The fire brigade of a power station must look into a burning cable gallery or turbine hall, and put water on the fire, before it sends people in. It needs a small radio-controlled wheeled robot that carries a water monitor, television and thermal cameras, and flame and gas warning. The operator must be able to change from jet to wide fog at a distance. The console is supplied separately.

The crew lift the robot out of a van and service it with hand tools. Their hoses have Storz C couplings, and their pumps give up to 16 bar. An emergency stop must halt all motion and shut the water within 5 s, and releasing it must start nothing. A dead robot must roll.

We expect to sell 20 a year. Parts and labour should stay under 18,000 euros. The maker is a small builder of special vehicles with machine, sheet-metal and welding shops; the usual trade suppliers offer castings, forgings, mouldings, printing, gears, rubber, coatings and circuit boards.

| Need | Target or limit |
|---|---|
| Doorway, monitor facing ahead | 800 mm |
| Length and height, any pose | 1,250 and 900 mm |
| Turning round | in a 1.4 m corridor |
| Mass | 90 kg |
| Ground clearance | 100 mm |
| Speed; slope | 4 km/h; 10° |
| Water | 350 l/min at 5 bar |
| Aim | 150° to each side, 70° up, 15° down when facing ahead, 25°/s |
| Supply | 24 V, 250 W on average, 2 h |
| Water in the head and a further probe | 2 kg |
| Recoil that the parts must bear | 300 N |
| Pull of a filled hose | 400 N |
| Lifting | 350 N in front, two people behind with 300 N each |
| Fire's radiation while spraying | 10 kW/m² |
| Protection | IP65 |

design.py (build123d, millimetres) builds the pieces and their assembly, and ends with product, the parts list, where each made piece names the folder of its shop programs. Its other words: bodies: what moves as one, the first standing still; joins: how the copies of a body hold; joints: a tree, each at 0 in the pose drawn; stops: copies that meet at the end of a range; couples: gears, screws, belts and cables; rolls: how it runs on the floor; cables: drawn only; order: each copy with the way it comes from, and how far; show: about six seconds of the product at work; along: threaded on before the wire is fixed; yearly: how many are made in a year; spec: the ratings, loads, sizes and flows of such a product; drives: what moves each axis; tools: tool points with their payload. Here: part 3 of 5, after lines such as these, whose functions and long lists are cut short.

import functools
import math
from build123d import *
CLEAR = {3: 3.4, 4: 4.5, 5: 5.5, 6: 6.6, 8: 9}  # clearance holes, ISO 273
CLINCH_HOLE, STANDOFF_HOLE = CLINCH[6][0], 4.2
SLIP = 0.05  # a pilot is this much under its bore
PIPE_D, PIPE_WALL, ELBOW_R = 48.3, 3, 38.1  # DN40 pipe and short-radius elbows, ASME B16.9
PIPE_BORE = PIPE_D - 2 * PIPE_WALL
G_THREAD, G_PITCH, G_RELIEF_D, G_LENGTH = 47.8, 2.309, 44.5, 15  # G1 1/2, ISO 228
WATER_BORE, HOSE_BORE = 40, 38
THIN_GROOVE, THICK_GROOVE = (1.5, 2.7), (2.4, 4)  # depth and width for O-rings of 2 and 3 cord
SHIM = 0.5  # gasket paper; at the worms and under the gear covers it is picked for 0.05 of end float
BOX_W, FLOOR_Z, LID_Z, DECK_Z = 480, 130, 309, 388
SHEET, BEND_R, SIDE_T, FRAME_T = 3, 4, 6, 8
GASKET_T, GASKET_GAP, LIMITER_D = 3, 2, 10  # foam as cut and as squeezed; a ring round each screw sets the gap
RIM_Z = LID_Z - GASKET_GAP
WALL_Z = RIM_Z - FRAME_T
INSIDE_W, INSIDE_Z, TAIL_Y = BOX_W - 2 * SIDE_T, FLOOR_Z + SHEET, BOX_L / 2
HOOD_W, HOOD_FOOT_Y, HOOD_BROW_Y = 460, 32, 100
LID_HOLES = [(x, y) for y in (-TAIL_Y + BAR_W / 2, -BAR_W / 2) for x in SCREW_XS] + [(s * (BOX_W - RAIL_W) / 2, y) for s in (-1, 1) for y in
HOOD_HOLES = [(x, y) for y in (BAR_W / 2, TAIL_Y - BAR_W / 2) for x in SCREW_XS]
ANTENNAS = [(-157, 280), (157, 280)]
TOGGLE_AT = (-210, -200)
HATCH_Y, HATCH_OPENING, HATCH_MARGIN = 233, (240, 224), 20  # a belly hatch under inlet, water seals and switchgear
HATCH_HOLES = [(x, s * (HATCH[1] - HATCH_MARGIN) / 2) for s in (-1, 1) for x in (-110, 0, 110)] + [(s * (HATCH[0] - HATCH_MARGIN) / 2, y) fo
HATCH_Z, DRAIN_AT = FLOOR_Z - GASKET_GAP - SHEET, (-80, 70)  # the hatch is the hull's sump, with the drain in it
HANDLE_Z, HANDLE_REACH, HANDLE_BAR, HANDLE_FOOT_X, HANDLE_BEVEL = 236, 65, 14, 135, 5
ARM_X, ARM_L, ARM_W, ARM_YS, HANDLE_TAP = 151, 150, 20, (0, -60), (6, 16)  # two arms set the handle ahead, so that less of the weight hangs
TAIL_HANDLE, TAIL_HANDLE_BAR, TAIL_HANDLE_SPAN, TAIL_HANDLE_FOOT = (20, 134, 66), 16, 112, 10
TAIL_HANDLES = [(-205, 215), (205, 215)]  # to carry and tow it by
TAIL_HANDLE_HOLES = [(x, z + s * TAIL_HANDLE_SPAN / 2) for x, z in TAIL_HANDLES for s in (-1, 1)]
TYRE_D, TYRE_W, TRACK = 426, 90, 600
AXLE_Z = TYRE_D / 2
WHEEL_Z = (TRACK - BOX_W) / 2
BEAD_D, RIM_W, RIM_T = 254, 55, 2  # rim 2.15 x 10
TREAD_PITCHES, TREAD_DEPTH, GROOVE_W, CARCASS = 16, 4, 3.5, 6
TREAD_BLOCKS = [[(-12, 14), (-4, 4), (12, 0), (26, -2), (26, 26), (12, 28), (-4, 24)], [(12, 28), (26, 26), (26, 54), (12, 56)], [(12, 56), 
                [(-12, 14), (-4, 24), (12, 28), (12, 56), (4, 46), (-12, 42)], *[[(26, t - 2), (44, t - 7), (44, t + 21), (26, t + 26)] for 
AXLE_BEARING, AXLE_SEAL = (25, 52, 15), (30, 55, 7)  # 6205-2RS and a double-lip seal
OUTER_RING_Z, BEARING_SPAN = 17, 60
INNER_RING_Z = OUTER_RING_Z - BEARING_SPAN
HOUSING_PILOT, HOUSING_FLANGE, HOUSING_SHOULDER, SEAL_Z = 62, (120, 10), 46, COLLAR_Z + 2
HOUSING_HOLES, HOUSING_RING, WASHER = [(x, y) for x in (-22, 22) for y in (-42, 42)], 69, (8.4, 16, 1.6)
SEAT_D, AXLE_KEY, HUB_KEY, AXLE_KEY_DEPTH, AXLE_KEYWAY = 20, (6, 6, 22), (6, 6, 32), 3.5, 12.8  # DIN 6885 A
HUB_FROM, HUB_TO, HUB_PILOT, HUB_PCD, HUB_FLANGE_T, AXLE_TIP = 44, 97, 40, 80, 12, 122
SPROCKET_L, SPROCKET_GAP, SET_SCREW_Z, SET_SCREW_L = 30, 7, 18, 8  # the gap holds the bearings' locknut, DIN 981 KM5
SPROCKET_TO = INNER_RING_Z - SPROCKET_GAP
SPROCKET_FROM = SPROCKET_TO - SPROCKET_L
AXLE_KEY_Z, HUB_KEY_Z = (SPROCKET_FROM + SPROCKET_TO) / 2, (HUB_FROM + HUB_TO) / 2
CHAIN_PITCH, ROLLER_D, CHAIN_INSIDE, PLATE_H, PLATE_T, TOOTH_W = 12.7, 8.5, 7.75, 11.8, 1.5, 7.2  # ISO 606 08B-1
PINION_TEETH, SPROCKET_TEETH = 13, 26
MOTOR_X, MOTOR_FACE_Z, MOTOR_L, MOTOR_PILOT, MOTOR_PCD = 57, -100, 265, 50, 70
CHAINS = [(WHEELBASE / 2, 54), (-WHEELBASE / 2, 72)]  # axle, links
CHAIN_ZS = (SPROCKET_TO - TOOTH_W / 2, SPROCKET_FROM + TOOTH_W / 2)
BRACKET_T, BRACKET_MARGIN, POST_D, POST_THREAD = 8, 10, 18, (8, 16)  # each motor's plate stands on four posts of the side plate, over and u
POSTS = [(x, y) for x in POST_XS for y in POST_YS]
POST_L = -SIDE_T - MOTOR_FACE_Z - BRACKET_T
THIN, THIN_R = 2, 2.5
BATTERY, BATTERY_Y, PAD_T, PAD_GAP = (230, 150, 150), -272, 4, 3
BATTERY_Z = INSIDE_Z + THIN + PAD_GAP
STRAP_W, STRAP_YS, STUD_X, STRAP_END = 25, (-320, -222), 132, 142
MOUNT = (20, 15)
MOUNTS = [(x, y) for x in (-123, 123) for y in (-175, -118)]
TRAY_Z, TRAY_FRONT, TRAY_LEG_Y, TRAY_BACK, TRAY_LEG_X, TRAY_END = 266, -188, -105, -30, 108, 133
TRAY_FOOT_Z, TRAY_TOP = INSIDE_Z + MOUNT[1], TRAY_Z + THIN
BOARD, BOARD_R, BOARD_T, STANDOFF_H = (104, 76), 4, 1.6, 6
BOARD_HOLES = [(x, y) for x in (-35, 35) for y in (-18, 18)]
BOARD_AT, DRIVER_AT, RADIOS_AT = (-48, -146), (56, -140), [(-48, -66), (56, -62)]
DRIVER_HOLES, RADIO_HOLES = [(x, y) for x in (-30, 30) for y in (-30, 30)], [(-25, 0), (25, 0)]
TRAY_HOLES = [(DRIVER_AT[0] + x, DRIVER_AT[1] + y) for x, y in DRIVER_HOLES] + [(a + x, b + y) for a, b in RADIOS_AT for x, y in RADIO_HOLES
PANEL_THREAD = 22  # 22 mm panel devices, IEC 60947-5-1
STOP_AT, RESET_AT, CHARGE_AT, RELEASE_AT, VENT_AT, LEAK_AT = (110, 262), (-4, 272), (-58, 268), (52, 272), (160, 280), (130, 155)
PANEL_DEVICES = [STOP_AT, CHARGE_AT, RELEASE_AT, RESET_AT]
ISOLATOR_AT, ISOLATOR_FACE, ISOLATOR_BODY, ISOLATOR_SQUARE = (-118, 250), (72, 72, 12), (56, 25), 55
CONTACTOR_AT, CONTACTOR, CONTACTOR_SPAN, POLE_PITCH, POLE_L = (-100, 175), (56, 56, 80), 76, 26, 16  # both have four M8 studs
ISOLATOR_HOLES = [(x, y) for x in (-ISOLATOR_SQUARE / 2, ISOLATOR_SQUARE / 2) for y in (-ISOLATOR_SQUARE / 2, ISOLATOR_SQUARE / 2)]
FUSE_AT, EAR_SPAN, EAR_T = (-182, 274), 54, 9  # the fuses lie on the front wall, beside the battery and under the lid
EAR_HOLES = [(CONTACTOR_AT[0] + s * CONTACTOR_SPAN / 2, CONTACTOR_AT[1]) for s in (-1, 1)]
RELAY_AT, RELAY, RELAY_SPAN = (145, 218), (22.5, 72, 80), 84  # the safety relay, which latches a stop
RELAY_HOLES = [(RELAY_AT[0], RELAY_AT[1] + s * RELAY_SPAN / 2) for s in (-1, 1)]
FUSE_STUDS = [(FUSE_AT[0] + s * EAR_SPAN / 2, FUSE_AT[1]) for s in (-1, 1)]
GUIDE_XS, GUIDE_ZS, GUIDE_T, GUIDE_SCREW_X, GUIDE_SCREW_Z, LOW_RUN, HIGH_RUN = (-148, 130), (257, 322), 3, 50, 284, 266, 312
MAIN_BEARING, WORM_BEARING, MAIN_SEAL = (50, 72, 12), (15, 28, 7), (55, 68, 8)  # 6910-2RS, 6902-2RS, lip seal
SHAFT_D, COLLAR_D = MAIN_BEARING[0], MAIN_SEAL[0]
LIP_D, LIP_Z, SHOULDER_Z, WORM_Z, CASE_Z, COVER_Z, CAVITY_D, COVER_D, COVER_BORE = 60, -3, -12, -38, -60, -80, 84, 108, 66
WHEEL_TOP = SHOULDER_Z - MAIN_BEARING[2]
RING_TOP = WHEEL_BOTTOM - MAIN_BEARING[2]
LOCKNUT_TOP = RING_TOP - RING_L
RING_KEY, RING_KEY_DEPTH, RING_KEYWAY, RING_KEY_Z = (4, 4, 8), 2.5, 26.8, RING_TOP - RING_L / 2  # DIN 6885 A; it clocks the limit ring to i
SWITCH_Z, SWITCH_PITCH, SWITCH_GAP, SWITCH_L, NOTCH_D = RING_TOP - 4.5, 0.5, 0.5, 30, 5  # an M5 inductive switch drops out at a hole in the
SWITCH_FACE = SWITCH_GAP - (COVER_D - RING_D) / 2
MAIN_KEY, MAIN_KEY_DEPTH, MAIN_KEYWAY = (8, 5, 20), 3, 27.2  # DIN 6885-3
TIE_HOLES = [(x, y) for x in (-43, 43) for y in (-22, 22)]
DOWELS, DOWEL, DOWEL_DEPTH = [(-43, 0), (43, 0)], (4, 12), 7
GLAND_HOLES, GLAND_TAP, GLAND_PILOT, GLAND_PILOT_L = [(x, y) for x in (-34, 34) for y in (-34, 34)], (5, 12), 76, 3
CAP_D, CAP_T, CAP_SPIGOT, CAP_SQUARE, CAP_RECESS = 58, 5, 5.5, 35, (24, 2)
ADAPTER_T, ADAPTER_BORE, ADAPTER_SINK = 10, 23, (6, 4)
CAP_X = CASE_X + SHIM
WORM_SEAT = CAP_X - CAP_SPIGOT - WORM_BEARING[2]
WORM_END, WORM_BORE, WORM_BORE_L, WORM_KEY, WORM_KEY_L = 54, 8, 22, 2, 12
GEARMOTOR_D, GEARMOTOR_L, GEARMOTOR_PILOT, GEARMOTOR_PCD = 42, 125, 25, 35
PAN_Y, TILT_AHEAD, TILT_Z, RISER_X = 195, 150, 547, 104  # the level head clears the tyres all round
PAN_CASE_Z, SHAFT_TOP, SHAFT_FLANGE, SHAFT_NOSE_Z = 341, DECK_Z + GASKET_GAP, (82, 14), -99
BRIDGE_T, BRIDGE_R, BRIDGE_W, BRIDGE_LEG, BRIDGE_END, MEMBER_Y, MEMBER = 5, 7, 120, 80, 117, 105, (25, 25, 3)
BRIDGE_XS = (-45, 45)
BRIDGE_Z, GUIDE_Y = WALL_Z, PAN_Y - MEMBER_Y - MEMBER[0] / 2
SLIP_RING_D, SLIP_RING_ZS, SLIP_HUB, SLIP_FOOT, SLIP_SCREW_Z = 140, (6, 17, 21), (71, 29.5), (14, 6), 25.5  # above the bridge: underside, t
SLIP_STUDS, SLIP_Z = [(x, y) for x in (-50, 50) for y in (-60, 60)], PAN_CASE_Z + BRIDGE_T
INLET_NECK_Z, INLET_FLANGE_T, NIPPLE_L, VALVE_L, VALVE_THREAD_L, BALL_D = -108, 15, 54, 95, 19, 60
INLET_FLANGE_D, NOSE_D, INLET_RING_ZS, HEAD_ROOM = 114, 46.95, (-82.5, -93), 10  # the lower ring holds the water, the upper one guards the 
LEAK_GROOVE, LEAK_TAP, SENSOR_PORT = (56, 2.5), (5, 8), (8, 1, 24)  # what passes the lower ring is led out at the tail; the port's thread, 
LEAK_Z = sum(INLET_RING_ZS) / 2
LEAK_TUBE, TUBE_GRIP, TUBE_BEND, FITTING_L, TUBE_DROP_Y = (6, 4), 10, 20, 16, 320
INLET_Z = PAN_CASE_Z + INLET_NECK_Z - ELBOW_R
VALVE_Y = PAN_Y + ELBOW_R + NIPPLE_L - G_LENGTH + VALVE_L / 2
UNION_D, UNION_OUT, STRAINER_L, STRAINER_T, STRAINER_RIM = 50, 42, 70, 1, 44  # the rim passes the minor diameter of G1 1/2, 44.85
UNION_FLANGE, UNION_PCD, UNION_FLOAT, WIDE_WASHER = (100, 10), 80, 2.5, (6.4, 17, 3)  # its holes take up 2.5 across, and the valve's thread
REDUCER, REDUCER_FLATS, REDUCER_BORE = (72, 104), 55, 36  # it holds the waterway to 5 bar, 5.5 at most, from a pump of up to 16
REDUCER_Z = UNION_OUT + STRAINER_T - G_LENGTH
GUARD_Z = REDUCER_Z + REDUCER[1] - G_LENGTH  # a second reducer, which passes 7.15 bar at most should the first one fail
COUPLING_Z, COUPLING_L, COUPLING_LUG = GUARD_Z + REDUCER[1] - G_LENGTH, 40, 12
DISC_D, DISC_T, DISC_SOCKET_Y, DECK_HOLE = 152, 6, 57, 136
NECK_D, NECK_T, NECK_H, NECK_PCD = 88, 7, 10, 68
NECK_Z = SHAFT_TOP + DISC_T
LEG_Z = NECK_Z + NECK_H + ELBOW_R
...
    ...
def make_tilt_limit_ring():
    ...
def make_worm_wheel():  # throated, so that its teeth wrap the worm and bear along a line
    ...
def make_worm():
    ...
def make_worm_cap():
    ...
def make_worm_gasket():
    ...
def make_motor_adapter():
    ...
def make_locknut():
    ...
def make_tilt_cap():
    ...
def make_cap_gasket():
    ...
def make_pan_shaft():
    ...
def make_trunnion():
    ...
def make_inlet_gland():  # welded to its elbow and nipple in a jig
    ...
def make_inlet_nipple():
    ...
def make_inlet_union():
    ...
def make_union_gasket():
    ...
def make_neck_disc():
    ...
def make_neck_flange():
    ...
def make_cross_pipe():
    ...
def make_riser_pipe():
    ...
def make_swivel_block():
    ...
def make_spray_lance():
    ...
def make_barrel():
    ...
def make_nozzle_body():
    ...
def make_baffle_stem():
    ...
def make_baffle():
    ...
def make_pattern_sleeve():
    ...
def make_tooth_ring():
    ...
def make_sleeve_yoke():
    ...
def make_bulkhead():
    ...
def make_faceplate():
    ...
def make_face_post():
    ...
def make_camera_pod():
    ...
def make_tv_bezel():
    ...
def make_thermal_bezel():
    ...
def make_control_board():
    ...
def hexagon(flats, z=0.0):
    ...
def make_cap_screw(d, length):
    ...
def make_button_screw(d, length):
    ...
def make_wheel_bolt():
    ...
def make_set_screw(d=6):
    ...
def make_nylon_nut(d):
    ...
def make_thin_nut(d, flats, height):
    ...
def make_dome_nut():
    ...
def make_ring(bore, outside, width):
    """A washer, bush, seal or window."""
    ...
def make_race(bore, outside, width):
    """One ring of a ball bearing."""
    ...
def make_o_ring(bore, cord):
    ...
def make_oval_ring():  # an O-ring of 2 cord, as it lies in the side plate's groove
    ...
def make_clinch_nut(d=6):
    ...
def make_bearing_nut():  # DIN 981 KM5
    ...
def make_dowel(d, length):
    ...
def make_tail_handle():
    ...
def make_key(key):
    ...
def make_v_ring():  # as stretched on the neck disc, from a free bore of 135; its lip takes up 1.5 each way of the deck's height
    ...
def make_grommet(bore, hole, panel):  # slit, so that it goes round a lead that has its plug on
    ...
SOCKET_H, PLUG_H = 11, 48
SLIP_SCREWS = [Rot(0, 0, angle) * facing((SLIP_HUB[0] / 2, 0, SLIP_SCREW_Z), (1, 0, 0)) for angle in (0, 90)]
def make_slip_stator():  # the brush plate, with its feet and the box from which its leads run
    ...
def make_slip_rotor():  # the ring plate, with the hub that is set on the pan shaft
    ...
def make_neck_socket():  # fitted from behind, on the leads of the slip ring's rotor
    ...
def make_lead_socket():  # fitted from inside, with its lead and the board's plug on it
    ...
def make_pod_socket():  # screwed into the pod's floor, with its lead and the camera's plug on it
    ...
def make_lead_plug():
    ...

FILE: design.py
def make_neck_plug():
    with BuildPart() as part:
        revolve(half_section([(16, 4), (20, 4, C), (20, 18, C), (18, 18), (18, 40), (12, PLUG_H), (0, PLUG_H), (0, SOCKET_H), (16, SOCKET_H)]), Axis.Z)
    return part.part


def make_hex_standoff():
    with BuildPart() as part:
        extrude(hexagon(5.5), STANDOFF_H)
        Cylinder(1.5, 10, align=HANGING)
        with Locations((0, 0, STANDOFF_H)):
            Hole(1.5, 5)
    return part.part


def tyre_arc(radius, angle):
    """A point of the tyre's section, angle degrees off the crown."""
    return AXLE_Z - TYRE_W / 2 + radius * math.cos(math.radians(angle)), radius * math.sin(math.radians(angle))


def make_tyre():
    full, floor, air, shoulder = TYRE_W / 2, TYRE_W / 2 - TREAD_DEPTH, TYRE_W / 2 - TREAD_DEPTH - CARCASS, 76
    seat, lip = BEAD_D / 2, BEAD_D / 2 + 13
    with BuildPart() as band:
        with BuildSketch(Plane.XZ):
            with BuildLine():
                for radius in (full, floor - 3):
                    ThreePointArc(*[tyre_arc(radius, a) for a in (2 - shoulder, 0, shoulder - 2)])
                for a in (2 - shoulder, shoulder - 2):
                    Line(tyre_arc(full, a), tyre_arc(floor - 3, a))
            make_face()
        revolve(axis=Axis.Z)
    blocks = []
    for way in (1, -1):
        for points in TREAD_BLOCKS:
            along = sum(t for _, t in points) / len(points)
            with BuildPart() as block:
                with BuildSketch(Plane.YZ.offset(AXLE_Z + 1)):
                    Polygon(*[(t - along, way * s) for s, t in points[::-way]], align=None)
                    offset(amount=-GROOVE_W / 2, kind=Kind.INTERSECTION)
                extrude(amount=TYRE_W / 2, dir=(-1, 0, 0))
                add(band.part, rotation=(0, 0, 180), mode=Mode.INTERSECT)
            blocks.append((block.part, math.degrees(along / AXLE_Z) + (way < 0) * 180 / TREAD_PITCHES))
    step = 360 / TREAD_PITCHES
    with BuildPart() as sector:
        with BuildSketch(Plane.XZ):
            with BuildLine():
                Polyline(*[tyre_arc(floor, a) for a in (-shoulder, -46, -16, 16, 46, shoulder)])
                ThreePointArc(*[tyre_arc(air, a) for a in (-130, 0, 130)])
                for s in (-1, 1):
                    Line(tyre_arc(floor, s * shoulder), tyre_arc(full - 1, s * (shoulder + 3)))
                    ThreePointArc(tyre_arc(full - 1, s * (shoulder + 3)), tyre_arc(full - 0.5, s * 100), (lip, s * (RIM_W / 2 + 5)))
                    Polyline((lip, s * (RIM_W / 2 + 5)), (lip, s * RIM_W / 2), (seat, s * RIM_W / 2), (seat, s * (RIM_W / 2 - 10)), tyre_arc(air, s * 130))
            make_face()
        revolve(axis=Axis.Z, revolution_arc=step)
        add([Rot(0, 0, turn + k * step) * block for block, turn in blocks for k in (-1, 0, 1) if -5 < turn + k * step < step + 5])
        Cylinder(TYRE_D, TYRE_D, arc_size=step, align=(Align.MIN, Align.MIN, Align.CENTER), mode=Mode.INTERSECT)
    skin = [face for face in sector.faces() if abs(face.normal_at().Z) + abs(face.normal_at().dot(face.center())) > 1e-4]  # all but the sector's two ends
    return Solid(Shell([Rot(0, 0, k * step) * face for k in range(TREAD_PITCHES) for face in skin]))


def make_rim():  # two pressed halves, back to back
    half, t = RIM_W / 2, RIM_T
    with BuildPart() as part:
        revolve(half_section([(HUB_PILOT, 0), (BEAD_D - 24, 0), (BEAD_D, 12), (BEAD_D, half), (BEAD_D + 24, half), (BEAD_D + 24, half + 5), (BEAD_D + 20, half + 5), (BEAD_D + 20, half + t), (BEAD_D - 2 * t, half + t),
                              (BEAD_D - 2 * t, 13), (BEAD_D - 26, t), (HUB_PILOT, t)]), Axis.Z)
        mirror(about=Plane.XY)
        with Locations(ring_of(HUB_PCD)):
            Hole(CLEAR[8] / 2)
        with Locations(ring_of(165, 6, 30)):
            Hole(22)
        with Locations(facing((BEAD_D / 2 - 3, 0, 17), (-2, 0, 1))):
            Cylinder(4, 24, align=UPRIGHT)
    return part.part


def make_axle_sprocket():
    with BuildPart() as part:
        extrude(sprocket_teeth(SPROCKET_TEETH, 0), TOOTH_W)
        Cylinder(20, SPROCKET_L, align=UPRIGHT)
        Hole(SEAT_D / 2)
        Box(AXLE_KEYWAY, AXLE_KEY[0], SPROCKET_L, align=(Align.MIN, Align.CENTER, Align.MIN), mode=Mode.SUBTRACT)
        with PolarLocations(33, 6):
            Hole(9)
        with Locations(facing((0, 0, SET_SCREW_Z), (0, 1, 0))):
            Hole(3)
    return part.part


def make_double_pinion():
    with BuildPart() as part:
        for z in (0, SPROCKET_L - TOOTH_W):
            extrude(sprocket_teeth(PINION_TEETH, z), TOOTH_W)
        Cylinder(18.5, SPROCKET_L, align=UPRIGHT)
        Hole(SEAT_D / 2)
        Box(AXLE_KEYWAY, AXLE_KEY[0], SPROCKET_L, align=(Align.MIN, Align.CENTER, Align.MIN), mode=Mode.SUBTRACT)
        with Locations(facing((0, 15, SPROCKET_L / 2), (0, 1, 0))):
            Hole(3, 7)
    return part.part


def make_chain(axle_x, links):
    points = rollers(axle_x, links)
    with BuildPart() as part:
        with BuildSketch():
            with Locations(points):
                Circle(ROLLER_D / 2)
        extrude(amount=CHAIN_INSIDE / 2 + 2 * PLATE_T + 0.6, both=True)
        for layer in (0, 1):
            with BuildSketch(*[Plane.XY.offset(s * (CHAIN_INSIDE / 2 + (layer + 0.5) * PLATE_T + 0.1 * layer)) for s in (-1, 1)]):
                for k in range(layer, links, 2):
                    SlotCenterPoint((points[k] + points[k - 1]) / 2, points[k], PLATE_H)
            extrude(amount=PLATE_T / 2, both=True)
    return part.part


def make_wheel_motor():  # gearbox, motor, brake and encoder in a row
    with BuildPart() as part:
        revolve(half_section([(0, -MOTOR_L), (58, -MOTOR_L, 3), (58, -242), (74, -242, 2), (74, -200), (80, -200, 2), (80, -85), (84, -85, 1), (84, 0, 1), (MOTOR_PILOT, 0), (MOTOR_PILOT, 3, C), (SEAT_D + 0.06, 3), (SEAT_D + 0.06, -30), (0, -30)]), Axis.Z)
        with Locations(ring_of(MOTOR_PCD)):
            Hole(3, 13)
        with Locations((-40, 0, -225)):  # the terminal box and the brake's release lever face the other motor
            Box(18, 24, 24)
        with Locations((-45, 0, -205)):
            Box(20, 6, 6)
    return part.part


def make_wheel_motor_shaft():
    end = SPROCKET_TO - MOTOR_FACE_Z
    with BuildPart() as part:
        revolve(half_section([(0, -30), (SEAT_D - 0.02, -30), (SEAT_D - 0.02, end, C), (0, end)]), Axis.Z)
        extrude(key_slot(AXLE_KEY, SEAT_D / 2 - AXLE_KEY_DEPTH, end - SPROCKET_L / 2), AXLE_KEY[1])
    return part.part


def make_gearmotor():
    with BuildPart() as part:
        revolve(half_section([(0, -GEARMOTOR_L), (38, -GEARMOTOR_L, 2), (38, -102), (40, -102), (40, -42), (GEARMOTOR_D, -42), (GEARMOTOR_D, 0, C), (GEARMOTOR_PILOT - SLIP, 0), (GEARMOTOR_PILOT - SLIP, 2), (WORM_BORE + 0.04, 2),
                              (WORM_BORE + 0.04, -15), (0, -15)]), Axis.Z)
        with Locations(ring_of(GEARMOTOR_PCD, start=0)):
            Hole(1.5, 8)
    return part.part


def make_gearmotor_shaft():
    with BuildPart() as part:
        revolve(half_section([(0, -15), (WORM_BORE - 0.02, -15), (WORM_BORE - 0.02, 24, C), (0, 24)]), Axis.Z)
        extrude(key_slot((WORM_KEY, 2, 10), WORM_BORE / 2 - 1.2, 12), WORM_KEY)
    return part.part


def make_limit_switch():
    with BuildPart() as part:
        with Locations((0, 0, SWITCH_FACE)):
            Cylinder(5 / 2, SWITCH_L, align=UPRIGHT)
    return part.part


def make_pressure_sensor():
    with BuildPart() as part:
        Cylinder(SENSOR_PORT[0] / 2, 6, align=HANGING)
        extrude(hexagon(14), 7)
        Cylinder(6.5, 36, align=UPRIGHT)
    return part.part


def make_leak_nipple():
    with BuildPart() as part:
        Cylinder(LEAK_TAP[0] / 2, 4, align=HANGING)
        extrude(hexagon(10), FITTING_L)
        with Locations((0, 0, FITTING_L)):
            CounterBoreHole(2.5 / 2, LEAK_TUBE[0] / 2, TUBE_GRIP)
    return part.part


def make_leak_outlet():
    with BuildPart() as part:
        Cylinder(12 / 2, FITTING_L, align=HANGING)
        extrude(hexagon(17), 5)
        with Locations(Pos(0, 0, -FITTING_L) * FLIP):
            CounterBoreHole(LEAK_TUBE[1] / 2, LEAK_TUBE[0] / 2, TUBE_GRIP)
    return part.part


def make_leak_tube():  # from between the pan's water seals, falling to the tail
    (x, low), high = LEAK_AT, PAN_CASE_Z + LEAK_Z
    start = (INLET_FLANGE_D / 2 + FITTING_L - TUBE_GRIP, PAN_Y, high)
    with BuildPart() as part:
        with BuildLine():
            FilletPolyline(start, (x, PAN_Y, high), (x, TUBE_DROP_Y, low), (x, TAIL_Y - FITTING_L + TUBE_GRIP, low), radius=TUBE_BEND)
        with BuildSketch(Plane(start, z_dir=(1, 0, 0))):
            Circle(LEAK_TUBE[0] / 2)
            Circle(LEAK_TUBE[1] / 2, mode=Mode.SUBTRACT)
        sweep()
    return part.part

def make_strainer():  # its cage; the 1.5 mesh in the windows is not drawn
    mouth = HOSE_BORE - 1
    with BuildPart() as part:
        revolve(half_section([(0, -STRAINER_L), (16, -STRAINER_L), (mouth, 0), (STRAINER_RIM, 0), (STRAINER_RIM, STRAINER_T), (mouth - 2, STRAINER_T), (14.3, 1 - STRAINER_L), (0, 1 - STRAINER_L)]), Axis.Z)
        with BuildSketch(Plane.XY.offset(-6)):
            with PolarLocations(0, 4):
                with Locations((1.5, 1.5)):
                    Rectangle(mouth, mouth, align=Align.MIN)
        extrude(amount=12 - STRAINER_L, mode=Mode.SUBTRACT)
    return part.part


def make_elbow():  # from z = 0 upward, turning toward +x
    with BuildPart() as part:
        with BuildSketch():
            Circle(PIPE_D / 2)
            Circle(PIPE_BORE / 2, mode=Mode.SUBTRACT)
        revolve(axis=Axis((ELBOW_R, 0, 0), (0, 1, 0)), revolution_arc=90)
    return part.part


def make_valve():  # the flow along z, the actuator toward +x
    end = VALVE_L / 2
    with BuildPart() as part:
        extrude(hexagon(56), end, both=True)
        Cylinder(36, 50)
        with Locations(facing((0, 0, 0), (1, 0, 0))):
            Cylinder(14, 50, align=UPRIGHT)
        with Locations((78, 0, 0)):
            Box(60, 58, 70)
        Hole(HOSE_BORE / 2)
        Sphere(BALL_D / 2, mode=Mode.SUBTRACT)
        with Locations((0, 0, -end), (0, 0, end)):
            Hole(G_THREAD / 2, VALVE_THREAD_L)
        with Locations(facing((0, 0, 0), (1, 0, 0))):
            Cylinder(6.03, 60, align=UPRIGHT, mode=Mode.SUBTRACT)
    return part.part


def make_valve_ball():
    with BuildPart() as part:
        Sphere(BALL_D / 2 - 0.05)
        with Locations(facing((0, 0, 0), (1, 0, 0))):
            Cylinder(6, 60, align=UPRIGHT)
        Hole(HOSE_BORE / 2)
    return part.part


def make_pressure_reducer():  # the flow toward -z; a hexagon at each end; its piston and spring are not drawn
    d, length = REDUCER
    shoulder = length - G_LENGTH - 3
    with BuildPart() as part:
        extrude(hexagon(REDUCER_FLATS), shoulder)
        revolve(half_section([(0, 20), (d, 20, 3), (d, shoulder - 12, 3), *groove(G_THREAD, G_RELIEF_D, shoulder - 12, 15)[1:], (G_THREAD, length, 1), (0, length)]), Axis.Z)
        Hole(REDUCER_BORE / 2)
        Hole(G_THREAD / 2, G_LENGTH)
    return part.part


def make_hose_coupling():  # Storz C, DIN 14307
    with BuildPart() as part:
        revolve(half_section([(60, 0, 1), (60, 16), (98, 22), (98, COUPLING_L, 2), (66, COUPLING_L), (66, 34), (45, 34), (HOSE_BORE, G_LENGTH + 3), (HOSE_BORE, G_LENGTH), (G_THREAD, G_LENGTH), (G_THREAD, 0)]), Axis.Z)
        with Locations([(*at, COUPLING_L) for at in ring_of(76, 2, 0)]):
            Box(8, 20, COUPLING_LUG, align=UPRIGHT)
    return part.part


def make_spray_head():  # its deflector throws the water back as a flat cone
    d, length = SPRAY_HEAD
    with BuildPart() as part:
        extrude(hexagon(10), length - 8)
        revolve(half_section([(0, length - 8), (6, length - 8), (6, length - 3), (d, length - 4.5), (d, length - 2), (d - 4, length), (0, length)]), Axis.Z)
        Hole(LANCE[0] / 2, LANCE_THREAD_L)
        Cylinder(1, length - 4, align=UPRIGHT, mode=Mode.SUBTRACT)
        with Locations([facing((0, 0, length - 5.5), way) for way in ((1, 0, 0), (0, 1, 0))]):
            Hole(1)
    return part.part


ACTUATOR_L, PISTON_Z = 92, 50


def make_actuator():
    with BuildPart() as part:
        revolve(half_section([(0, 0), (EAR_D, 0, C), (EAR_D, ACTUATOR_L, 1), (10.06, ACTUATOR_L), (10.06, ACTUATOR_L - 6), (16, ACTUATOR_L - 6), (16, PISTON_Z), (0, PISTON_Z)]), Axis.Z)
        with Locations(ACTUATOR_HOLES):
            Hole(1.5, 8)
    return part.part


def make_actuator_rod():
    collar, end = ACTUATOR_L - 6 - STROKE, YOKE_Z - BULKHEAD_Z
    with BuildPart() as part:
        revolve(half_section([(0, PISTON_Z), (15.9, PISTON_Z), (15.9, collar), (10, collar), (10, end), (6, end), (6, end + 16, C), (0, end + 16)]), Axis.Z)
    return part.part


def make_camera(side, body, lens):
    with BuildPart() as part:
        Box(side, side, body, align=UPRIGHT)
        revolve(half_section([(0, body), (lens, body), (lens, CAMERA_L, 1), (lens - 6, CAMERA_L), (lens - 10, CAMERA_L - 3), (0, CAMERA_L - 2)]), Axis.Z)
        Hole(7, 6)
        with Locations(CAMERA_HOLES):
            Hole(2, 9)
    return part.part


FLAME_L = FACE_Z + FACE_T - BULKHEAD_Z


def make_flame_sensor():
    with BuildPart() as part:
        revolve(half_section([(0, -14), (FLAME_THREAD[0], -14), (FLAME_THREAD[0], 0), (30, 0), (30, FLAME_L - 30), (FLAME_PORT - 0.4, FLAME_L - 26), (FLAME_PORT - 0.4, FLAME_L - 1), (33, FLAME_L - 1), (24, FLAME_L - 5), (14, FLAME_L - 5), (14, FLAME_L - 8),
                              (0, FLAME_L - 8)]), Axis.Z)
    return part.part


def make_flame_lens():
    with BuildPart() as part:
        Cylinder(7, 6, align=UPRIGHT)
        fillet(part.edges().sort_by(Axis.Z)[-1], 2.5)
    return part.part


def make_temperature_probe():
    with BuildPart() as part:
        Cylinder(2, 12, align=HANGING)
        extrude(hexagon(7), 2)
        Cylinder(1.5, 5, align=UPRIGHT)
    return part.part


def make_battery():
    with BuildPart() as part:
        Box(*BATTERY, align=UPRIGHT)
        fillet(part.edges(), 5)
        with Locations([(x, 0, BATTERY[2]) for x in (-85, 85)]):
            Cylinder(9, 8, align=UPRIGHT)
    return part.part


def make_motor_driver():
    with BuildPart() as part:
        Box(80, 76, 9, align=UPRIGHT)
        with GridLocations(70, 8, 2, 10):
            Box(10, 3, 26, align=UPRIGHT)
        with Locations((0, 30, 0), (0, -30, 0)):
            Box(52, 14, 20, align=UPRIGHT)
        with GridLocations(22, 0, 2, 1):
            Cylinder(8, 26, align=UPRIGHT)
        with Locations(DRIVER_HOLES):
            Hole(2, 7)
    return part.part


def make_radio():
    with BuildPart() as part:
        Box(70, 44, 18, align=UPRIGHT)
        fillet(part.edges().filter_by(Axis.Z), 4)
        with Locations(facing((20, 22, 10), (0, 1, 0))):
            Cylinder(3.2, 8, align=UPRIGHT)
        with Locations(RADIO_HOLES):
            Hole(2, 7)
    return part.part


def make_antenna():
    with BuildPart() as part:
        revolve(half_section([(0, -12), (10, -12), (10, 0), (26, 0), (26, 4), (20, 7), (0, 8)]), Axis.Z)
    return part.part


def make_toggle_switch():
    with BuildPart() as part:
        Box(8, 13, 10, align=HANGING)
        Box(1, 10, 15, align=HANGING)
        Cylinder(3, 8, align=UPRIGHT)
        Cylinder(1.6, 18, align=UPRIGHT)
    return part.part


def make_stop_button():
    with BuildPart() as part:
        revolve(half_section([(0, -40), (20, -40), (20, -18), (PANEL_THREAD, -18), (PANEL_THREAD, 0), (30, 0), (30, 8), (20, 8), (20, 16), (40, 16), (40, 24), (28, 29), (0, 30)]), Axis.Z)
    return part.part


def make_reset_button():
    with BuildPart() as part:
        revolve(half_section([(0, -34), (20, -34), (20, -18), (PANEL_THREAD, -18), (PANEL_THREAD, 0), (30, 0), (30, 10, 1), (24, 10), (24, 8), (0, 8)]), Axis.Z)
    return part.part


def make_safety_relay():
    with BuildPart() as part:
        Box(RELAY[0], RELAY_SPAN + 14, EAR_T, align=UPRIGHT)
        Box(*RELAY, align=UPRIGHT)
        fillet(part.edges().filter_by(Axis.Z), 2)
        with GridLocations(0, RELAY_SPAN, 1, 2):
            Hole(5 / 2)
    return part.part


def make_isolator():
    with BuildPart() as part:
        with BuildSketch():
            RectangleRounded(*ISOLATOR_FACE[:2], 6)
        extrude(amount=ISOLATOR_FACE[2])
        Cylinder(ISOLATOR_BODY[0] / 2, ISOLATOR_BODY[1], align=HANGING)
        with Locations((0, 0, -ISOLATOR_BODY[1])):
            with GridLocations(POLE_PITCH, POLE_PITCH, 2, 2):
                Cylinder(4, POLE_L, align=HANGING)
        with Locations((0, 0, ISOLATOR_FACE[2])):
            Cylinder(25, 6, align=UPRIGHT)
            Box(48, 12, 24, align=UPRIGHT)
        with Locations(ISOLATOR_HOLES):
            Hole(CLEAR[5] / 2)
    return part.part


def make_brake_release():  # the wider step behind its thread holds a contact, which opens as soon as the handle is drawn
    with BuildPart() as part:
        revolve(half_section([(0, -40), (18, -40), (18, -34), (20, -34), (20, -18), (PANEL_THREAD, -18), (PANEL_THREAD, 0), (28, 0), (28, 5), (10, 5), (10, 26), (0, 26)]), Axis.Z)
        with Locations((0, 0, 30)):
            Cylinder(6, 48, rotation=(0, 90, 0))
    return part.part


def make_charge_socket():
    with BuildPart() as part:
        revolve(half_section([(0, -26), (18, -26), (18, -16), (PANEL_THREAD, -16), (PANEL_THREAD, 0), (30, 0), (30, 4), (26, 4), (26, 16, 2), (0, 16)]), Axis.Z)
    return part.part


def make_vent():
    with BuildPart() as part:
        Cylinder(6, 10, align=HANGING)
        extrude(hexagon(17), 7)
    return part.part


def make_drain_valve():
    with BuildPart() as part:
        Cylinder(6, 11, align=HANGING)
        Cylinder(10, 1.5, align=UPRIGHT)
    return part.part


def make_contactor():
    with BuildPart() as part:
        Box(CONTACTOR_SPAN + 14, 40, EAR_T, align=UPRIGHT)
        Box(*CONTACTOR, align=UPRIGHT)
        fillet(part.edges().filter_by(Axis.Z), 3)
        with Locations((0, 0, CONTACTOR[2])):
            with GridLocations(POLE_PITCH, POLE_PITCH, 2, 2):
                Cylinder(4, POLE_L, align=UPRIGHT)
        with Locations([(CONTACTOR[0] / 2, y, 30) for y in (-8, 8)]):  # the coil's tabs
            Box(16, 1, 6.3)
        with GridLocations(CONTACTOR_SPAN, 0, 2, 1):
            Hole(5 / 2)
    return part.part


def make_fuse_block():
    height = 30
    with BuildPart() as part:
        Box(40, EAR_SPAN + 14, EAR_T, align=UPRIGHT)
        Box(40, EAR_SPAN - 14, height, align=UPRIGHT)
        fillet(part.edges().filter_by(Axis.Z), 4)
        with Locations([(*at, height) for at in ((-11, 11), (11, 11), (11, -11))]):
            Cylinder(4, 8, align=UPRIGHT)
        with GridLocations(0, EAR_SPAN, 1, 2):
            Hole(CLEAR[5] / 2)
    return part.part


def make_rubber_mount():
    with BuildPart() as part:
        Cylinder(MOUNT[0] / 2, MOUNT[1], align=UPRIGHT)
        with Locations((0, 0, 0), (0, 0, MOUNT[1])):
            Hole(3, 6.7)
    return part.part


# ================================================================ places of the copies
LID_SCREWS = [Pos(*at, LID_Z + SHEET) for at in LID_HOLES]
HOOD_SCREWS = [Pos(*at, LID_Z + SHEET) for at in HOOD_HOLES]
MEMBERS = [Pos(0, PAN_Y + s * MEMBER_Y, WALL_Z) * FLIP for s in (-1, 1)]
BRIDGE_FEET = [Pos(x, PAN_Y + s * MEMBER_Y, BRIDGE_Z) for s in (-1, 1) for x in BRIDGE_XS]
GUIDE = facing((0, GUIDE_Y, 0), (0, -1, 0), (1, 0, 0))
GUIDE_SCREWS = [GUIDE * Pos(s * GUIDE_SCREW_X, GUIDE_SCREW_Z, GUIDE_T) for s in (-1, 1)]
FUSES = facing((FUSE_AT[0], SHEET - TAIL_Y, FUSE_AT[1]), (0, 1, 0), (0, 0, 1))
FUSE_EARS = [facing((x, -TAIL_Y, z), (0, 1, 0)) for x, z in FUSE_STUDS]
HANDLE = facing((0, -TAIL_Y, HANDLE_Z), (0, -1, 0), (1, 0, 0))
WHEELS = [axle * Pos(0, 0, WHEEL_Z) for axle in AXLES]
SPROCKETS = [axle * (Pos(0, 0, SPROCKET_FROM) if k % 2 else Pos(0, 0, SPROCKET_TO) * FLIP) for k, axle in enumerate(AXLES)]
SPROCKET_SCREWS = [place * facing((0, s * (SEAT_D / 2 + SET_SCREW_L), SET_SCREW_Z), (0, s, 0)) for place, s in zip(SPROCKETS, (-1, 1, -1, 1))]
HOUSING_SCREWS = [slide * Pos(at) for slide in SLIDES for at in HOUSING_HOLES]
MOTOR_POSTS = [motor * Pos(*at, BRACKET_T) for motor in MOTORS for at in POSTS]
HATCH_PLACE = Pos(0, HATCH_Y, HATCH_Z)
LEAD_SOCKETS = [HEAD_BOX * port * Pos(0, 0, -wall) for port, wall in BOX_PORTS]
AXLE_RINGS = [axle * Pos(0, 0, z) for axle in AXLES for z in (OUTER_RING_Z, INNER_RING_Z)]
PINIONS = [side * Pos(MOTOR_X, 0, SPROCKET_FROM) for side in SIDES]
WORM_ENDS = [line * turn * Pos(0, 0, CAP_X) for line in WORM_LINES for turn in (FLIP, Rot(0, 0, 0))]  # cap, adapter
WORM_RINGS = [end * Pos(0, 0, WORM_SEAT - CAP_X) for end in WORM_ENDS]
GEARMOTORS = [end * Pos(0, 0, ADAPTER_T) * FLIP for end in WORM_ENDS[1::2]]
MAIN_RINGS = [case * Pos(0, 0, z) for case in CASES for z in (WHEEL_TOP, RING_TOP)]
INLET = Pos(0, PAN_Y, INLET_Z + ELBOW_R) * facing((0, 0, 0), (0, 0, -1), (0, 1, 0))
NIPPLE = facing((0, PAN_Y + ELBOW_R, INLET_Z), (0, 1, 0), (1, 0, 0))
VALVE = facing((0, VALVE_Y, INLET_Z), (0, 1, 0), (1, 0, 0))
NECK = TURRET * Pos(0, 0, NECK_Z)
ELBOWS = [NECK * Pos(0, 0, NECK_H), RISER * facing((0, 0, ELBOW_R), (0, 0, -1), (-1, 0, 0)), RISER * facing((0, 0, ELBOW_R + RISER_L), (0, 0, 1), (-1, 0, 0))]
BEZELS = [pod * Pos(0, 0, POD_L) for pod in PODS]
FLAME = HEAD * Pos(*FLAME_AT, BULKHEAD_Z)
LUG_TOPS = [HEAD * facing((x, LUG_H, z), (0, 1, 0)) for x, z in LUGS]
NECK_SOCKET = NECK * Pos(0, DISC_SOCKET_Y, 0)
SLIP_ROTOR = TURRET * Pos(0, 0, SLIP_Z)
LANCE_FOOT = HEAD * LANCE_PORT * Pos(0, 0, -LANCE_THREAD_L)
GRIP = HEAD * Pos(0, 0, GRIP_Z)
TILT_CAP_Z = COVER_Z - SHIM - SHEET
BIG_WASHER_T = 3

if __name__ == "__main__":
    tyre, rim, chains = make_tyre(), make_rim(), [make_chain(*chain) for chain in CHAINS]
    side_plate, member, cheek, backing, strap, bracket = make_side_plate(), make_cross_member(), make_hood_cheek(), make_backing_plate(), make_battery_strap(), make_motor_bracket()
    housing, axle_shaft, spacer, hub, post, oval_ring, bearing_nut = make_axle_housing(), make_stub_axle(), make_bearing_spacer(), make_wheel_hub(), make_motor_post(), make_oval_ring(), make_bearing_nut()
    gear_case, cover, worm_wheel, worm, worm_cap, adapter, locknut = make_gear_case(), make_gear_cover(), make_worm_wheel(), make_worm(), make_worm_cap(), make_motor_adapter(), make_locknut()
    pod, board, sprocket, pinion, wheel_bolt, set_screw = make_camera_pod(), make_control_board(), make_axle_sprocket(), make_double_pinion(), make_wheel_bolt(), make_set_screw()
    wheel_motor, wheel_motor_shaft, gearmotor, gearmotor_shaft = make_wheel_motor(), make_wheel_motor_shaft(), make_gearmotor(), make_gearmotor_shaft()
    axle_key, hub_key, main_key, limit_switch, dowel, elbow = make_key(AXLE_KEY), make_key(HUB_KEY), make_key(MAIN_KEY), make_limit_switch(), make_dowel(*DOWEL), make_elbow()
    limiter, worm_gasket, cover_shim, vent, tail_handle = make_ring(6.4, LIMITER_D, GASKET_GAP), make_worm_gasket(), make_cover_shim(), make_vent(), make_tail_handle()
    mount, radio, antenna, standoff, pod_socket = make_rubber_mount(), make_radio(), make_antenna(), make_hex_standoff(), make_pod_socket()
    lead_socket, lead_plug, ring_key, hub_screw, face_post, handle_arm = make_lead_socket(), make_lead_plug(), make_key(RING_KEY), make_set_screw(4), make_face_post(), make_handle_arm()
    assembly = Compound(children=[
        Pos() * make_tub(),  # Tub-1
        *[side * side_plate for side in SIDES],  # Side plate
        Pos(0, 0, WALL_Z) * make_top_frame(),  # Top frame-1
        *[place * member for place in MEMBERS],  # Cross member
        *[place * Pos(x, 0, MEMBER[2]) * make_clinch_nut() for place in MEMBERS for x in BRIDGE_XS],  # Member nut
        Pos(0, 0, RIM_Z + (GASKET_GAP - GASKET_T) / 2) * make_deck_gasket(),  # Deck gasket-1
        *[Pos(*at, RIM_Z) * limiter for at in LID_HOLES + HOOD_HOLES],  # Deck spacer
        Pos(0, 0, LID_Z) * make_lid(),  # Lid-1
        *[place * make_button_screw(5, 12) for place in LID_SCREWS + HOOD_SCREWS],  # Deck screw
        Pos() * make_hood(),  # Hood-1
        *[Location(Plane.YZ.offset(x)) * cheek for x in (-HOOD_W / 2, HOOD_W / 2 - SHEET)],  # Hood cheek
        *[Pos(*at, DECK_Z) * antenna for at in ANTENNAS],  # Antenna
        *[Pos(*at, DECK_Z - SHEET) * FLIP * make_thin_nut(10, 16, 5) for at in ANTENNAS],  # Antenna nut
        Pos(*TOGGLE_AT, LID_Z) * make_toggle_switch(),  # Toggle switch-1
        Pos(*TOGGLE_AT, LID_Z + SHEET) * make_thin_nut(6, 10, 3.2),  # Toggle nut-1
        HANDLE * Pos(0, 0, ARM_L) * make_handle(),  # Handle-1
        *[HANDLE * Pos(s * ARM_X, 0, 0) * handle_arm for s in (-1, 1)],  # Handle arm
        *[HANDLE * Pos(s * ARM_X, sum(ARM_YS) / 2, -2 * SHEET) * backing for s in (-1, 1)],  # Backing plate
        *[HANDLE * Pos(s * ARM_X, y, -2 * SHEET) * FLIP * make_cap_screw(6, 20) for s in (-1, 1) for y in ARM_YS],  # Handle screw
        *[on_tail(at) * tail_handle for at in TAIL_HANDLES],  # Tail handle
        *[on_tail(at, True) * make_clinch_nut() for at in TAIL_HANDLE_HOLES],  # Tail handle nut
        *[on_tail(at) * Pos(0, 0, TAIL_HANDLE_FOOT) * make_cap_screw(6, 20) for at in TAIL_HANDLE_HOLES],  # Tail handle screw
        HATCH_PLACE * make_hatch(),  # Hatch-1
        HATCH_PLACE * Pos(0, 0, SHEET + (GASKET_GAP - GASKET_T) / 2) * make_hatch_gasket(),  # Hatch gasket-1
        *[HATCH_PLACE * Pos(*at, SHEET) * limiter for at in HATCH_HOLES],  # Hatch spacer
        *[HATCH_PLACE * Pos(*at, INSIDE_Z - HATCH_Z) * make_clinch_nut() for at in HATCH_HOLES],  # Hatch nut
        *[HATCH_PLACE * Pos(at) * FLIP * make_button_screw(6, 16) for at in HATCH_HOLES],  # Hatch screw
        *[axle * housing for axle in AXLES],  # Axle housing
        *[slide * Pos(0, 0, -THIN_GROOVE[0] / 2) * oval_ring for slide in SLIDES],  # Housing O-ring
        *[place * Pos(0, 0, -SIDE_T) * FLIP * make_clinch_nut(8) for place in HOUSING_SCREWS],  # Housing nut
        *[place * Pos(0, 0, HOUSING_FLANGE[1]) * make_ring(*WASHER) for place in HOUSING_SCREWS],  # Housing washer
        *[place * Pos(0, 0, HOUSING_FLANGE[1] + WASHER[2]) * make_cap_screw(8, 25) for place in HOUSING_SCREWS],  # Housing screw
        *[axle * Pos(0, 0, SEAL_Z) * make_ring(*AXLE_SEAL) for axle in AXLES],  # Axle seal
        *[place * make_race(34.2, *AXLE_BEARING[1:]) for place in AXLE_RINGS],  # Axle outer ring
        *[place * make_race(AXLE_BEARING[0], 33.6, AXLE_BEARING[2]) for place in AXLE_RINGS],  # Axle inner ring
        *[axle * axle_shaft for axle in AXLES],  # Stub axle
        *[axle * Pos(0, 0, INNER_RING_Z + AXLE_BEARING[2]) * spacer for axle in AXLES],  # Bearing spacer
        *[axle * Pos(0, 0, SPROCKET_TO) * bearing_nut for axle in AXLES],  # Bearing nut
        *[axle * Pos(SEAT_D / 2 - AXLE_KEY_DEPTH, 0, AXLE_KEY_Z) * axle_key for axle in AXLES],  # Axle key
        *[axle * Pos(SEAT_D / 2 - AXLE_KEY_DEPTH, 0, HUB_KEY_Z) * hub_key for axle in AXLES],  # Hub key
        *[place * sprocket for place in SPROCKETS],  # Axle sprocket
        *[place * set_screw for place in SPROCKET_SCREWS],  # Sprocket set screw
        *[axle * Pos(0, 0, HUB_TO) * make_ring(17, 30, BIG_WASHER_T) for axle in AXLES],  # Axle washer
        *[axle * Pos(0, 0, HUB_TO + BIG_WASHER_T) * make_nylon_nut(16) for axle in AXLES],  # Axle nut
        *[axle * hub for axle in AXLES],  # Wheel hub
        *[place * rim for place in WHEELS],  # Rim
        *[place * tyre for place in WHEELS],  # Tyre
        *[place * Pos(*at, RIM_T) * wheel_bolt for place in WHEELS for at in ring_of(HUB_PCD)],  # Wheel bolt
        *[motor * bracket for motor in MOTORS],  # Motor bracket
        *[place * post for place in MOTOR_POSTS],  # Motor post
        *[place * Pos(0, 0, -BRACKET_T) * FLIP * make_cap_screw(8, 20) for place in MOTOR_POSTS],  # Bracket screw
        *[place * Pos(0, 0, POST_L + SIDE_T) * make_button_screw(8, 20) for place in MOTOR_POSTS],  # Post screw
        *[motor * wheel_motor for motor in MOTORS],  # Wheel motor
        *[motor * wheel_motor_shaft for motor in MOTORS],  # Wheel motor shaft
        *[motor * Pos(*at, BRACKET_T) * make_cap_screw(6, 18) for motor in MOTORS for at in ring_of(MOTOR_PCD)],  # Motor screw
        *[place * pinion for place in PINIONS],  # Double pinion
        *[place * facing((0, SEAT_D / 2 + SET_SCREW_L, SPROCKET_L / 2), (0, 1, 0)) * set_screw for place in PINIONS],  # Pinion set screw
        *[side * Pos(0, 0, CHAIN_ZS[0]) * chains[0] for side in SIDES],  # Short chain
        *[side * Pos(0, 0, CHAIN_ZS[1]) * chains[1] for side in SIDES],  # Long chain
        *[Pos(*at, FLOOR_Z) * make_ring(0, 6, 16) for at in STUDS],  # Battery stud
        Pos(0, BATTERY_Y, INSIDE_Z) * make_battery_cradle(),  # Battery cradle-1
        Pos(0, BATTERY_Y, INSIDE_Z + THIN) * make_battery_pad(),  # Battery pad-1
        Pos(0, BATTERY_Y, BATTERY_Z) * make_battery(),  # Battery-1
        *[Pos(0, y, INSIDE_Z + THIN) * strap for y in STRAP_YS],  # Battery strap
        *[Pos(*at, INSIDE_Z + THIN + SHEET) * make_nylon_nut(6) for at in STUDS],  # Strap nut
        *[Pos(*at, INSIDE_Z) * mount for at in MOUNTS],  # Rubber mount
        *[Pos(*at, z) * turn * make_button_screw(6, 8) for z, turn in ((FLOOR_Z, FLIP), (TRAY_FOOT_Z + THIN, Rot(0, 0, 0))) for at in MOUNTS],  # Mount screw
        Pos() * make_electronics_tray(),  # Electronics tray-1
        *[BOARDS[0] * Pos(*at, -STANDOFF_H - THIN) * make_ring(3, STANDOFF_HOLE, STANDOFF_H + THIN) for at in BOARD_HOLES],  # Tray standoff
        *[place * board for place in BOARDS],  # Control board
        *[place * Pos(*at, BOARD_T) * make_cap_screw(3, 6) for place in BOARDS for at in BOARD_HOLES],  # Board screw
        Pos(*DRIVER_AT, TRAY_TOP) * make_motor_driver(),  # Motor driver-1
        Pos(*RADIOS_AT[0], TRAY_TOP) * radio,  # Radio modem-1
        Pos(*RADIOS_AT[1], TRAY_TOP) * radio,  # Video transmitter-1
        *[Pos(*at, TRAY_Z) * FLIP * make_button_screw(4, 8) for at in TRAY_HOLES],  # Tray screw
        on_tail(STOP_AT) * make_stop_button(),  # Stop button-1
        on_tail(ISOLATOR_AT) * make_isolator(),  # Isolator-1
        *[on_tail(at, True) * make_clinch_nut(5) for at in ISOLATOR_NUTS],  # Isolator nut
        *[on_tail(at) * Pos(0, 0, ISOLATOR_FACE[2]) * make_button_screw(5, 20) for at in ISOLATOR_NUTS],  # Isolator screw

        on_tail(RELEASE_AT) * make_brake_release(),  # Brake release-1
        on_tail(CHARGE_AT) * make_charge_socket(),  # Charge socket-1
        on_tail(RESET_AT) * make_reset_button(),  # Reset button-1
        *[on_tail(at, True) * make_thin_nut(PANEL_THREAD, 27, 5) for at in PANEL_DEVICES],  # Panel nut
        *[place * vent for place in (on_tail(VENT_AT), HEAD_BOX * BOX_VENT)],  # Vent
        HATCH_PLACE * Pos(*DRAIN_AT, SHEET) * make_drain_valve(),  # Drain valve-1
        on_tail(LEAK_AT) * make_leak_outlet(),  # Leak outlet-1
        *[place * make_thin_nut(12, 18, 6) for place in (on_tail(VENT_AT, True), on_tail(LEAK_AT, True), HATCH_PLACE * Pos(DRAIN_AT) * FLIP)],  # Vent nut
        on_tail(CONTACTOR_AT, True) * make_contactor(),  # Contactor-1
        *[on_tail(at) * make_button_screw(5, 12) for at in EAR_HOLES],  # Contactor screw
        on_tail(RELAY_AT, True) * make_safety_relay(),  # Safety relay-1
        *[on_tail(at) * make_button_screw(5, 12) for at in RELAY_HOLES],  # Relay screw
        FUSES * make_fuse_block(),  # Fuse block-1
        *[ear * make_ring(0, 5, 20) for ear in FUSE_EARS],  # Fuse stud
        *[ear * Pos(0, 0, SHEET + EAR_T) * make_nylon_nut(5) for ear in FUSE_EARS],  # Fuse nut
        GUIDE * make_cable_guide(),  # Cable guide-1
        *[place * make_button_screw(4, 8) for place in GUIDE_SCREWS],  # Guide screw
        Pos(0, PAN_Y, 0) * make_pan_bridge(),  # Pan bridge-1
        *[CASES[0] * Pos(*at, BRIDGE_T) * make_clinch_nut(5) for at in TIE_HOLES],  # Bridge nut
        *[CASES[0] * Pos(*at, -DOWEL_DEPTH) * dowel for at in DOWELS],  # Bridge dowel
        *[foot * Pos(0, 0, BRIDGE_T) * make_cap_screw(6, 16) for foot in BRIDGE_FEET],  # Bridge screw
        *[SLIP_RING * Pos(*at, -BRIDGE_T) * make_ring(0, 5, 20) for at in SLIP_STUDS],  # Stator stud
        SLIP_RING * make_slip_stator(),  # Slip ring stator-1
        *[SLIP_RING * Pos(*at, SLIP_FOOT[1]) * make_nylon_nut(5) for at in SLIP_STUDS],  # Stator nut
        SLIP_ROTOR * make_slip_rotor(),  # Slip ring rotor-1
        *[SLIP_ROTOR * place * hub_screw for place in SLIP_SCREWS],  # Rotor set screw
        *[case * gear_case for case in CASES],  # Gear case
        *[case * cover for case in CASES],  # Gear cover
        *[case * Pos(0, 0, CASE_Z - SHIM) * cover_shim for case in CASES],  # Cover shim
        *[case * Pos(0, 0, COVER_RING_Z) * make_o_ring(81, 2) for case in CASES],  # Cover O-ring
        *[case * Pos(0, 0, LIP_Z - MAIN_SEAL[2]) * make_ring(*MAIN_SEAL) for case in CASES],  # Main seal
        *[place * make_race(57.6, *MAIN_BEARING[1:]) for place in MAIN_RINGS],  # Main outer ring
        *[place * make_race(SHAFT_D, 57, MAIN_BEARING[2]) for place in MAIN_RINGS],  # Main inner ring
        *[shaft * worm_wheel for shaft in SHAFTS],  # Worm wheel
        *[shaft * Pos(SHAFT_D / 2 - MAIN_KEY_DEPTH, 0, WORM_Z) * main_key for shaft in SHAFTS],  # Wheel key
        *[shaft * Pos(SHAFT_D / 2 - RING_KEY_DEPTH, 0, RING_KEY_Z) * ring_key for shaft in SHAFTS],  # Ring key
        SHAFTS[0] * Pos(0, 0, RING_TOP) * make_pan_limit_ring(),  # Pan limit ring-1
        SHAFTS[1] * Pos(0, 0, RING_TOP) * make_tilt_limit_ring(),  # Tilt limit ring-1
        *[case * SWITCH_PORT * limit_switch for case in CASES],  # Limit switch
        *[case * SWITCH_PORT * make_thin_nut(5, 8, 2.7) for case in CASES],  # Switch nut
        *[shaft * Pos(0, 0, LOCKNUT_TOP) * locknut for shaft in SHAFTS],  # Locknut
        *[line * turn * worm for line, turn in zip(WORM_LINES, WORM_TURNS)],  # Worm
        *[place * make_race(19.8, *WORM_BEARING[1:]) for place in WORM_RINGS],  # Worm outer ring
        *[place * make_race(WORM_BEARING[0], 19.2, WORM_BEARING[2]) for place in WORM_RINGS],  # Worm inner ring
        *[end * Pos(0, 0, -SHIM) * worm_gasket for end in WORM_ENDS],  # Worm gasket
        *[end * worm_cap for end in WORM_ENDS[::2]],  # Worm cap
        *[end * Pos(*at, CAP_T) * make_cap_screw(4, 12) for end in WORM_ENDS[::2] for at in CAP_HOLES],  # Cap screw
        *[end * adapter for end in WORM_ENDS[1::2]],  # Motor adapter
        *[end * Pos(*at, ADAPTER_T) * make_cap_screw(4, 18) for end in WORM_ENDS[1::2] for at in CAP_HOLES],  # Adapter screw
        *[place * gearmotor for place in GEARMOTORS],  # Gearmotor
        *[place * FLIP * turn * FLIP * gearmotor_shaft for place, turn in zip(GEARMOTORS, WORM_TURNS)],  # Gearmotor shaft
        *[place * Pos(*at, ADAPTER_T - ADAPTER_SINK[1]) * make_cap_screw(3, 12) for place in GEARMOTORS for at in ring_of(GEARMOTOR_PCD, start=0)],  # Gearmotor screw
        CASES[1] * Pos(0, 0, COVER_Z - SHIM) * make_cap_gasket(),  # Cap gasket-1
        CASES[1] * Pos(0, 0, TILT_CAP_Z) * make_tilt_cap(),  # Tilt cap-1
        *[CASES[1] * Pos(*at, TILT_CAP_Z) * FLIP * make_cap_screw(5, 100) for at in TIE_HOLES],  # Case screw
        *[CASES[0] * Pos(*at, COVER_Z) * FLIP * make_cap_screw(5, 90) for at in TIE_HOLES],  # Pan screw
        SHAFTS[0] * make_pan_shaft(),  # Pan shaft-1
        CASES[0] * make_inlet_gland(),  # Inlet gland-1
        *[CASES[0] * Pos(0, 0, z) * make_o_ring(NOSE_D, 3) for z in INLET_RING_ZS],  # Inlet O-ring
        *[CASES[0] * Pos(*at, COVER_Z - INLET_FLANGE_T) * FLIP * make_cap_screw(5, 25) for at in GLAND_HOLES],  # Gland screw
        CASES[0] * LEAK_PORT * make_leak_nipple(),  # Leak nipple-1
        Pos() * make_leak_tube(),  # Leak tube-1
        INLET * elbow,  # Inlet elbow-1
        NIPPLE * make_inlet_nipple(),  # Inlet nipple-1
        NIPPLE * PRESSURE_PORT * make_pressure_sensor(),  # Pressure sensor-1
        VALVE * make_valve(),  # Water valve-1
        VALVE * make_valve_ball(),  # Valve ball-1
        UNION * make_inlet_union(),  # Inlet union-1
        UNION * Pos(0, 0, -SHIM) * make_union_gasket(),  # Union gasket-1
        *[UNION * Pos(*at, UNION_FLANGE[1]) * make_ring(*WIDE_WASHER) for at in ring_of(UNION_PCD)],  # Union washer
        *[on_tail(at, True) * make_clinch_nut() for at in UNION_HOLES],  # Union nut
        *[UNION * Pos(*at, UNION_FLANGE[1] + WIDE_WASHER[2]) * make_cap_screw(6, 25) for at in ring_of(UNION_PCD)],  # Union screw
        UNION * Pos(0, 0, UNION_OUT) * make_strainer(),  # Strainer-1
        UNION * Pos(0, 0, REDUCER_Z) * make_pressure_reducer(),  # Pressure reducer-1
        UNION * Pos(0, 0, GUARD_Z) * make_pressure_reducer(),  # Guard reducer-1
        UNION * Pos(0, 0, COUPLING_Z) * make_hose_coupling(),  # Hose coupling-1
        NECK * Pos(0, 0, -DISC_T) * make_neck_disc(),  # Neck disc-1
        NECK * Pos(0, 0, -DISC_T) * make_v_ring(),  # Neck seal-1
        NECK_SOCKET * make_neck_socket(),  # Neck socket-1
        NECK_SOCKET * make_thin_nut(16, 19, 3),  # Neck nut-1
        NECK_SOCKET * make_neck_plug(),  # Neck plug-1
        NECK * make_neck_flange(),  # Neck flange-1
        *[NECK * Pos(*at, NECK_T) * make_cap_screw(6, 25) for at in NECK_HOLES],  # Neck screw
        *[place * make_o_ring(44, 2) for place in (NECK * Pos(0, 0, -DISC_T - SPIGOT_RING), HEAD * Pos(0, 0, SWIVEL_Z - SPIGOT_RING), HEAD * Pos(0, 0, BULKHEAD_Z + SPIGOT_RING))],  # Spigot O-ring
        *[place * elbow for place in ELBOWS],  # Elbow
        TURRET * facing((ELBOW_R, 0, LEG_Z), (1, 0, 0)) * make_cross_pipe(),  # Cross pipe-1
        RISER * Pos(0, 0, ELBOW_R) * make_riser_pipe(),  # Riser pipe-1
        SHAFTS[1] * make_trunnion(),  # Trunnion-1
        *[place * make_o_ring(50, 3) for place in (*[SHAFTS[1] * Pos(0, 0, z) for z in TRUNNION_RING_ZS], HEAD * Pos(0, 0, NOZZLE_RING_Z))],  # Swivel O-ring
        HEAD * make_swivel_block(),  # Swivel block-1
        HEAD * facing((SWIVEL_RIGHT, 0, 0), (-1, 0, 0)) * make_ring(COLLAR_D + BUSH_RUN, *BUSH),  # Swivel bush-1
        HEAD * STOP_PORT * Pos(0, 0, -STOP_PIN_DEPTH) * make_dowel(*STOP_PIN),  # Stop pin-1
        LANCE_FOOT * make_spray_lance(),  # Spray lance-1
        LANCE_FOOT * Pos(0, 0, LANCE[2] - LANCE_THREAD_L) * make_spray_head(),  # Spray head-1
        HEAD * make_barrel(),  # Barrel-1
        HEAD * Pos(0, 0, BULKHEAD_Z - SHEET) * make_bulkhead(),  # Bulkhead-1
        HEAD * Pos(*GROMMET_AT, BULKHEAD_Z - SHEET) * make_grommet(4, GROMMET_HOLE, SHEET),  # Grommet-1
        HEAD * make_nozzle_body(),  # Nozzle body-1
        *[HEAD * Pos(0, 0, z) * make_ring(*GUIDE_RING) for z in GUIDE_RING_ZS],  # Guide ring
        *[HEAD * Pos(*at, BULKHEAD_Z + NOZZLE_FLANGE[1]) * make_cap_screw(6, 65) for at in ring_of(TIE_PCD, start=0)],  # Barrel screw
        HEAD * make_baffle_stem(),  # Baffle stem-1
        HEAD * make_baffle(),  # Baffle-1
        HEAD * Pos(0, 0, BAFFLE_FRONT) * make_button_screw(6, 25),  # Baffle screw-1
        HEAD * make_pattern_sleeve(),  # Pattern sleeve-1
        HEAD * Pos(0, 0, TOOTH_RING_Z) * make_tooth_ring(),  # Tooth ring-1
        HEAD * Pos(0, 0, YOKE_Z) * make_sleeve_yoke(),  # Sleeve yoke-1
        ACTUATOR * make_actuator(),  # Actuator-1
        ACTUATOR * make_actuator_rod(),  # Actuator rod-1
        *[ACTUATOR * Pos(*at, -SHEET) * FLIP * make_cap_screw(3, 10) for at in ACTUATOR_HOLES],  # Actuator screw
        HEAD * Pos(*EAR_AT, YOKE_Z + YOKE_T - EAR_RECESS[1]) * make_dome_nut(),  # Dome nut-1
        *[place * pod for place in PODS],  # Camera pod
        *[place * Pos(*at, -SHEET) * FLIP * make_cap_screw(4, 8) for place in PODS for at in POD_HOLES],  # Pod screw
        *[place * Pos(at) * FLIP * make_button_screw(4, 16) for place in PODS for at in CAMERA_HOLES],  # Camera screw
        PODS[0] * Pos(0, 0, POD_FLOOR) * make_camera(38, 66, 28),  # TV camera-1
        PODS[1] * Pos(0, 0, POD_FLOOR) * make_camera(38, 50, 44),  # Thermal camera-1
        BEZELS[0] * make_tv_bezel(),  # TV bezel-1
        BEZELS[1] * make_thermal_bezel(),  # Thermal bezel-1
        *[place * Pos(0, 0, -1.5) * make_o_ring(58, 2) for place in BEZELS],  # Bezel O-ring
        BEZELS[0] * Pos(0, 0, TV_WINDOW[2]) * make_ring(0, *TV_WINDOW[:2]),  # TV window-1
        BEZELS[1] * Pos(0, 0, IR_WINDOW[2]) * make_ring(0, *IR_WINDOW[:2]),  # Thermal window-1
        FLAME * make_flame_sensor(),  # Flame sensor-1
        FLAME * Pos(0, 0, FLAME_L - 8) * make_flame_lens(),  # Flame lens-1
        FLAME * Pos(0, 0, -SHEET) * FLIP * make_thin_nut(FLAME_THREAD[0], 24, 8),  # Sensor nut-1
        HEAD * Pos(0, 0, FACE_Z) * make_faceplate(),  # Faceplate-1
        *[HEAD * Pos(*at, FACE_Z) * FLIP * make_ring(0, FACE_POST_TAP[0], FACE_STUD_L) for at in FACE_POSTS],  # Face stud
        *[HEAD * Pos(*at, BULKHEAD_Z) * face_post for at in FACE_POSTS],  # Face post
        *[HEAD * Pos(*at, BULKHEAD_Z - SHEET) * FLIP * make_cap_screw(4, 12) for at in FACE_POSTS],  # Face screw
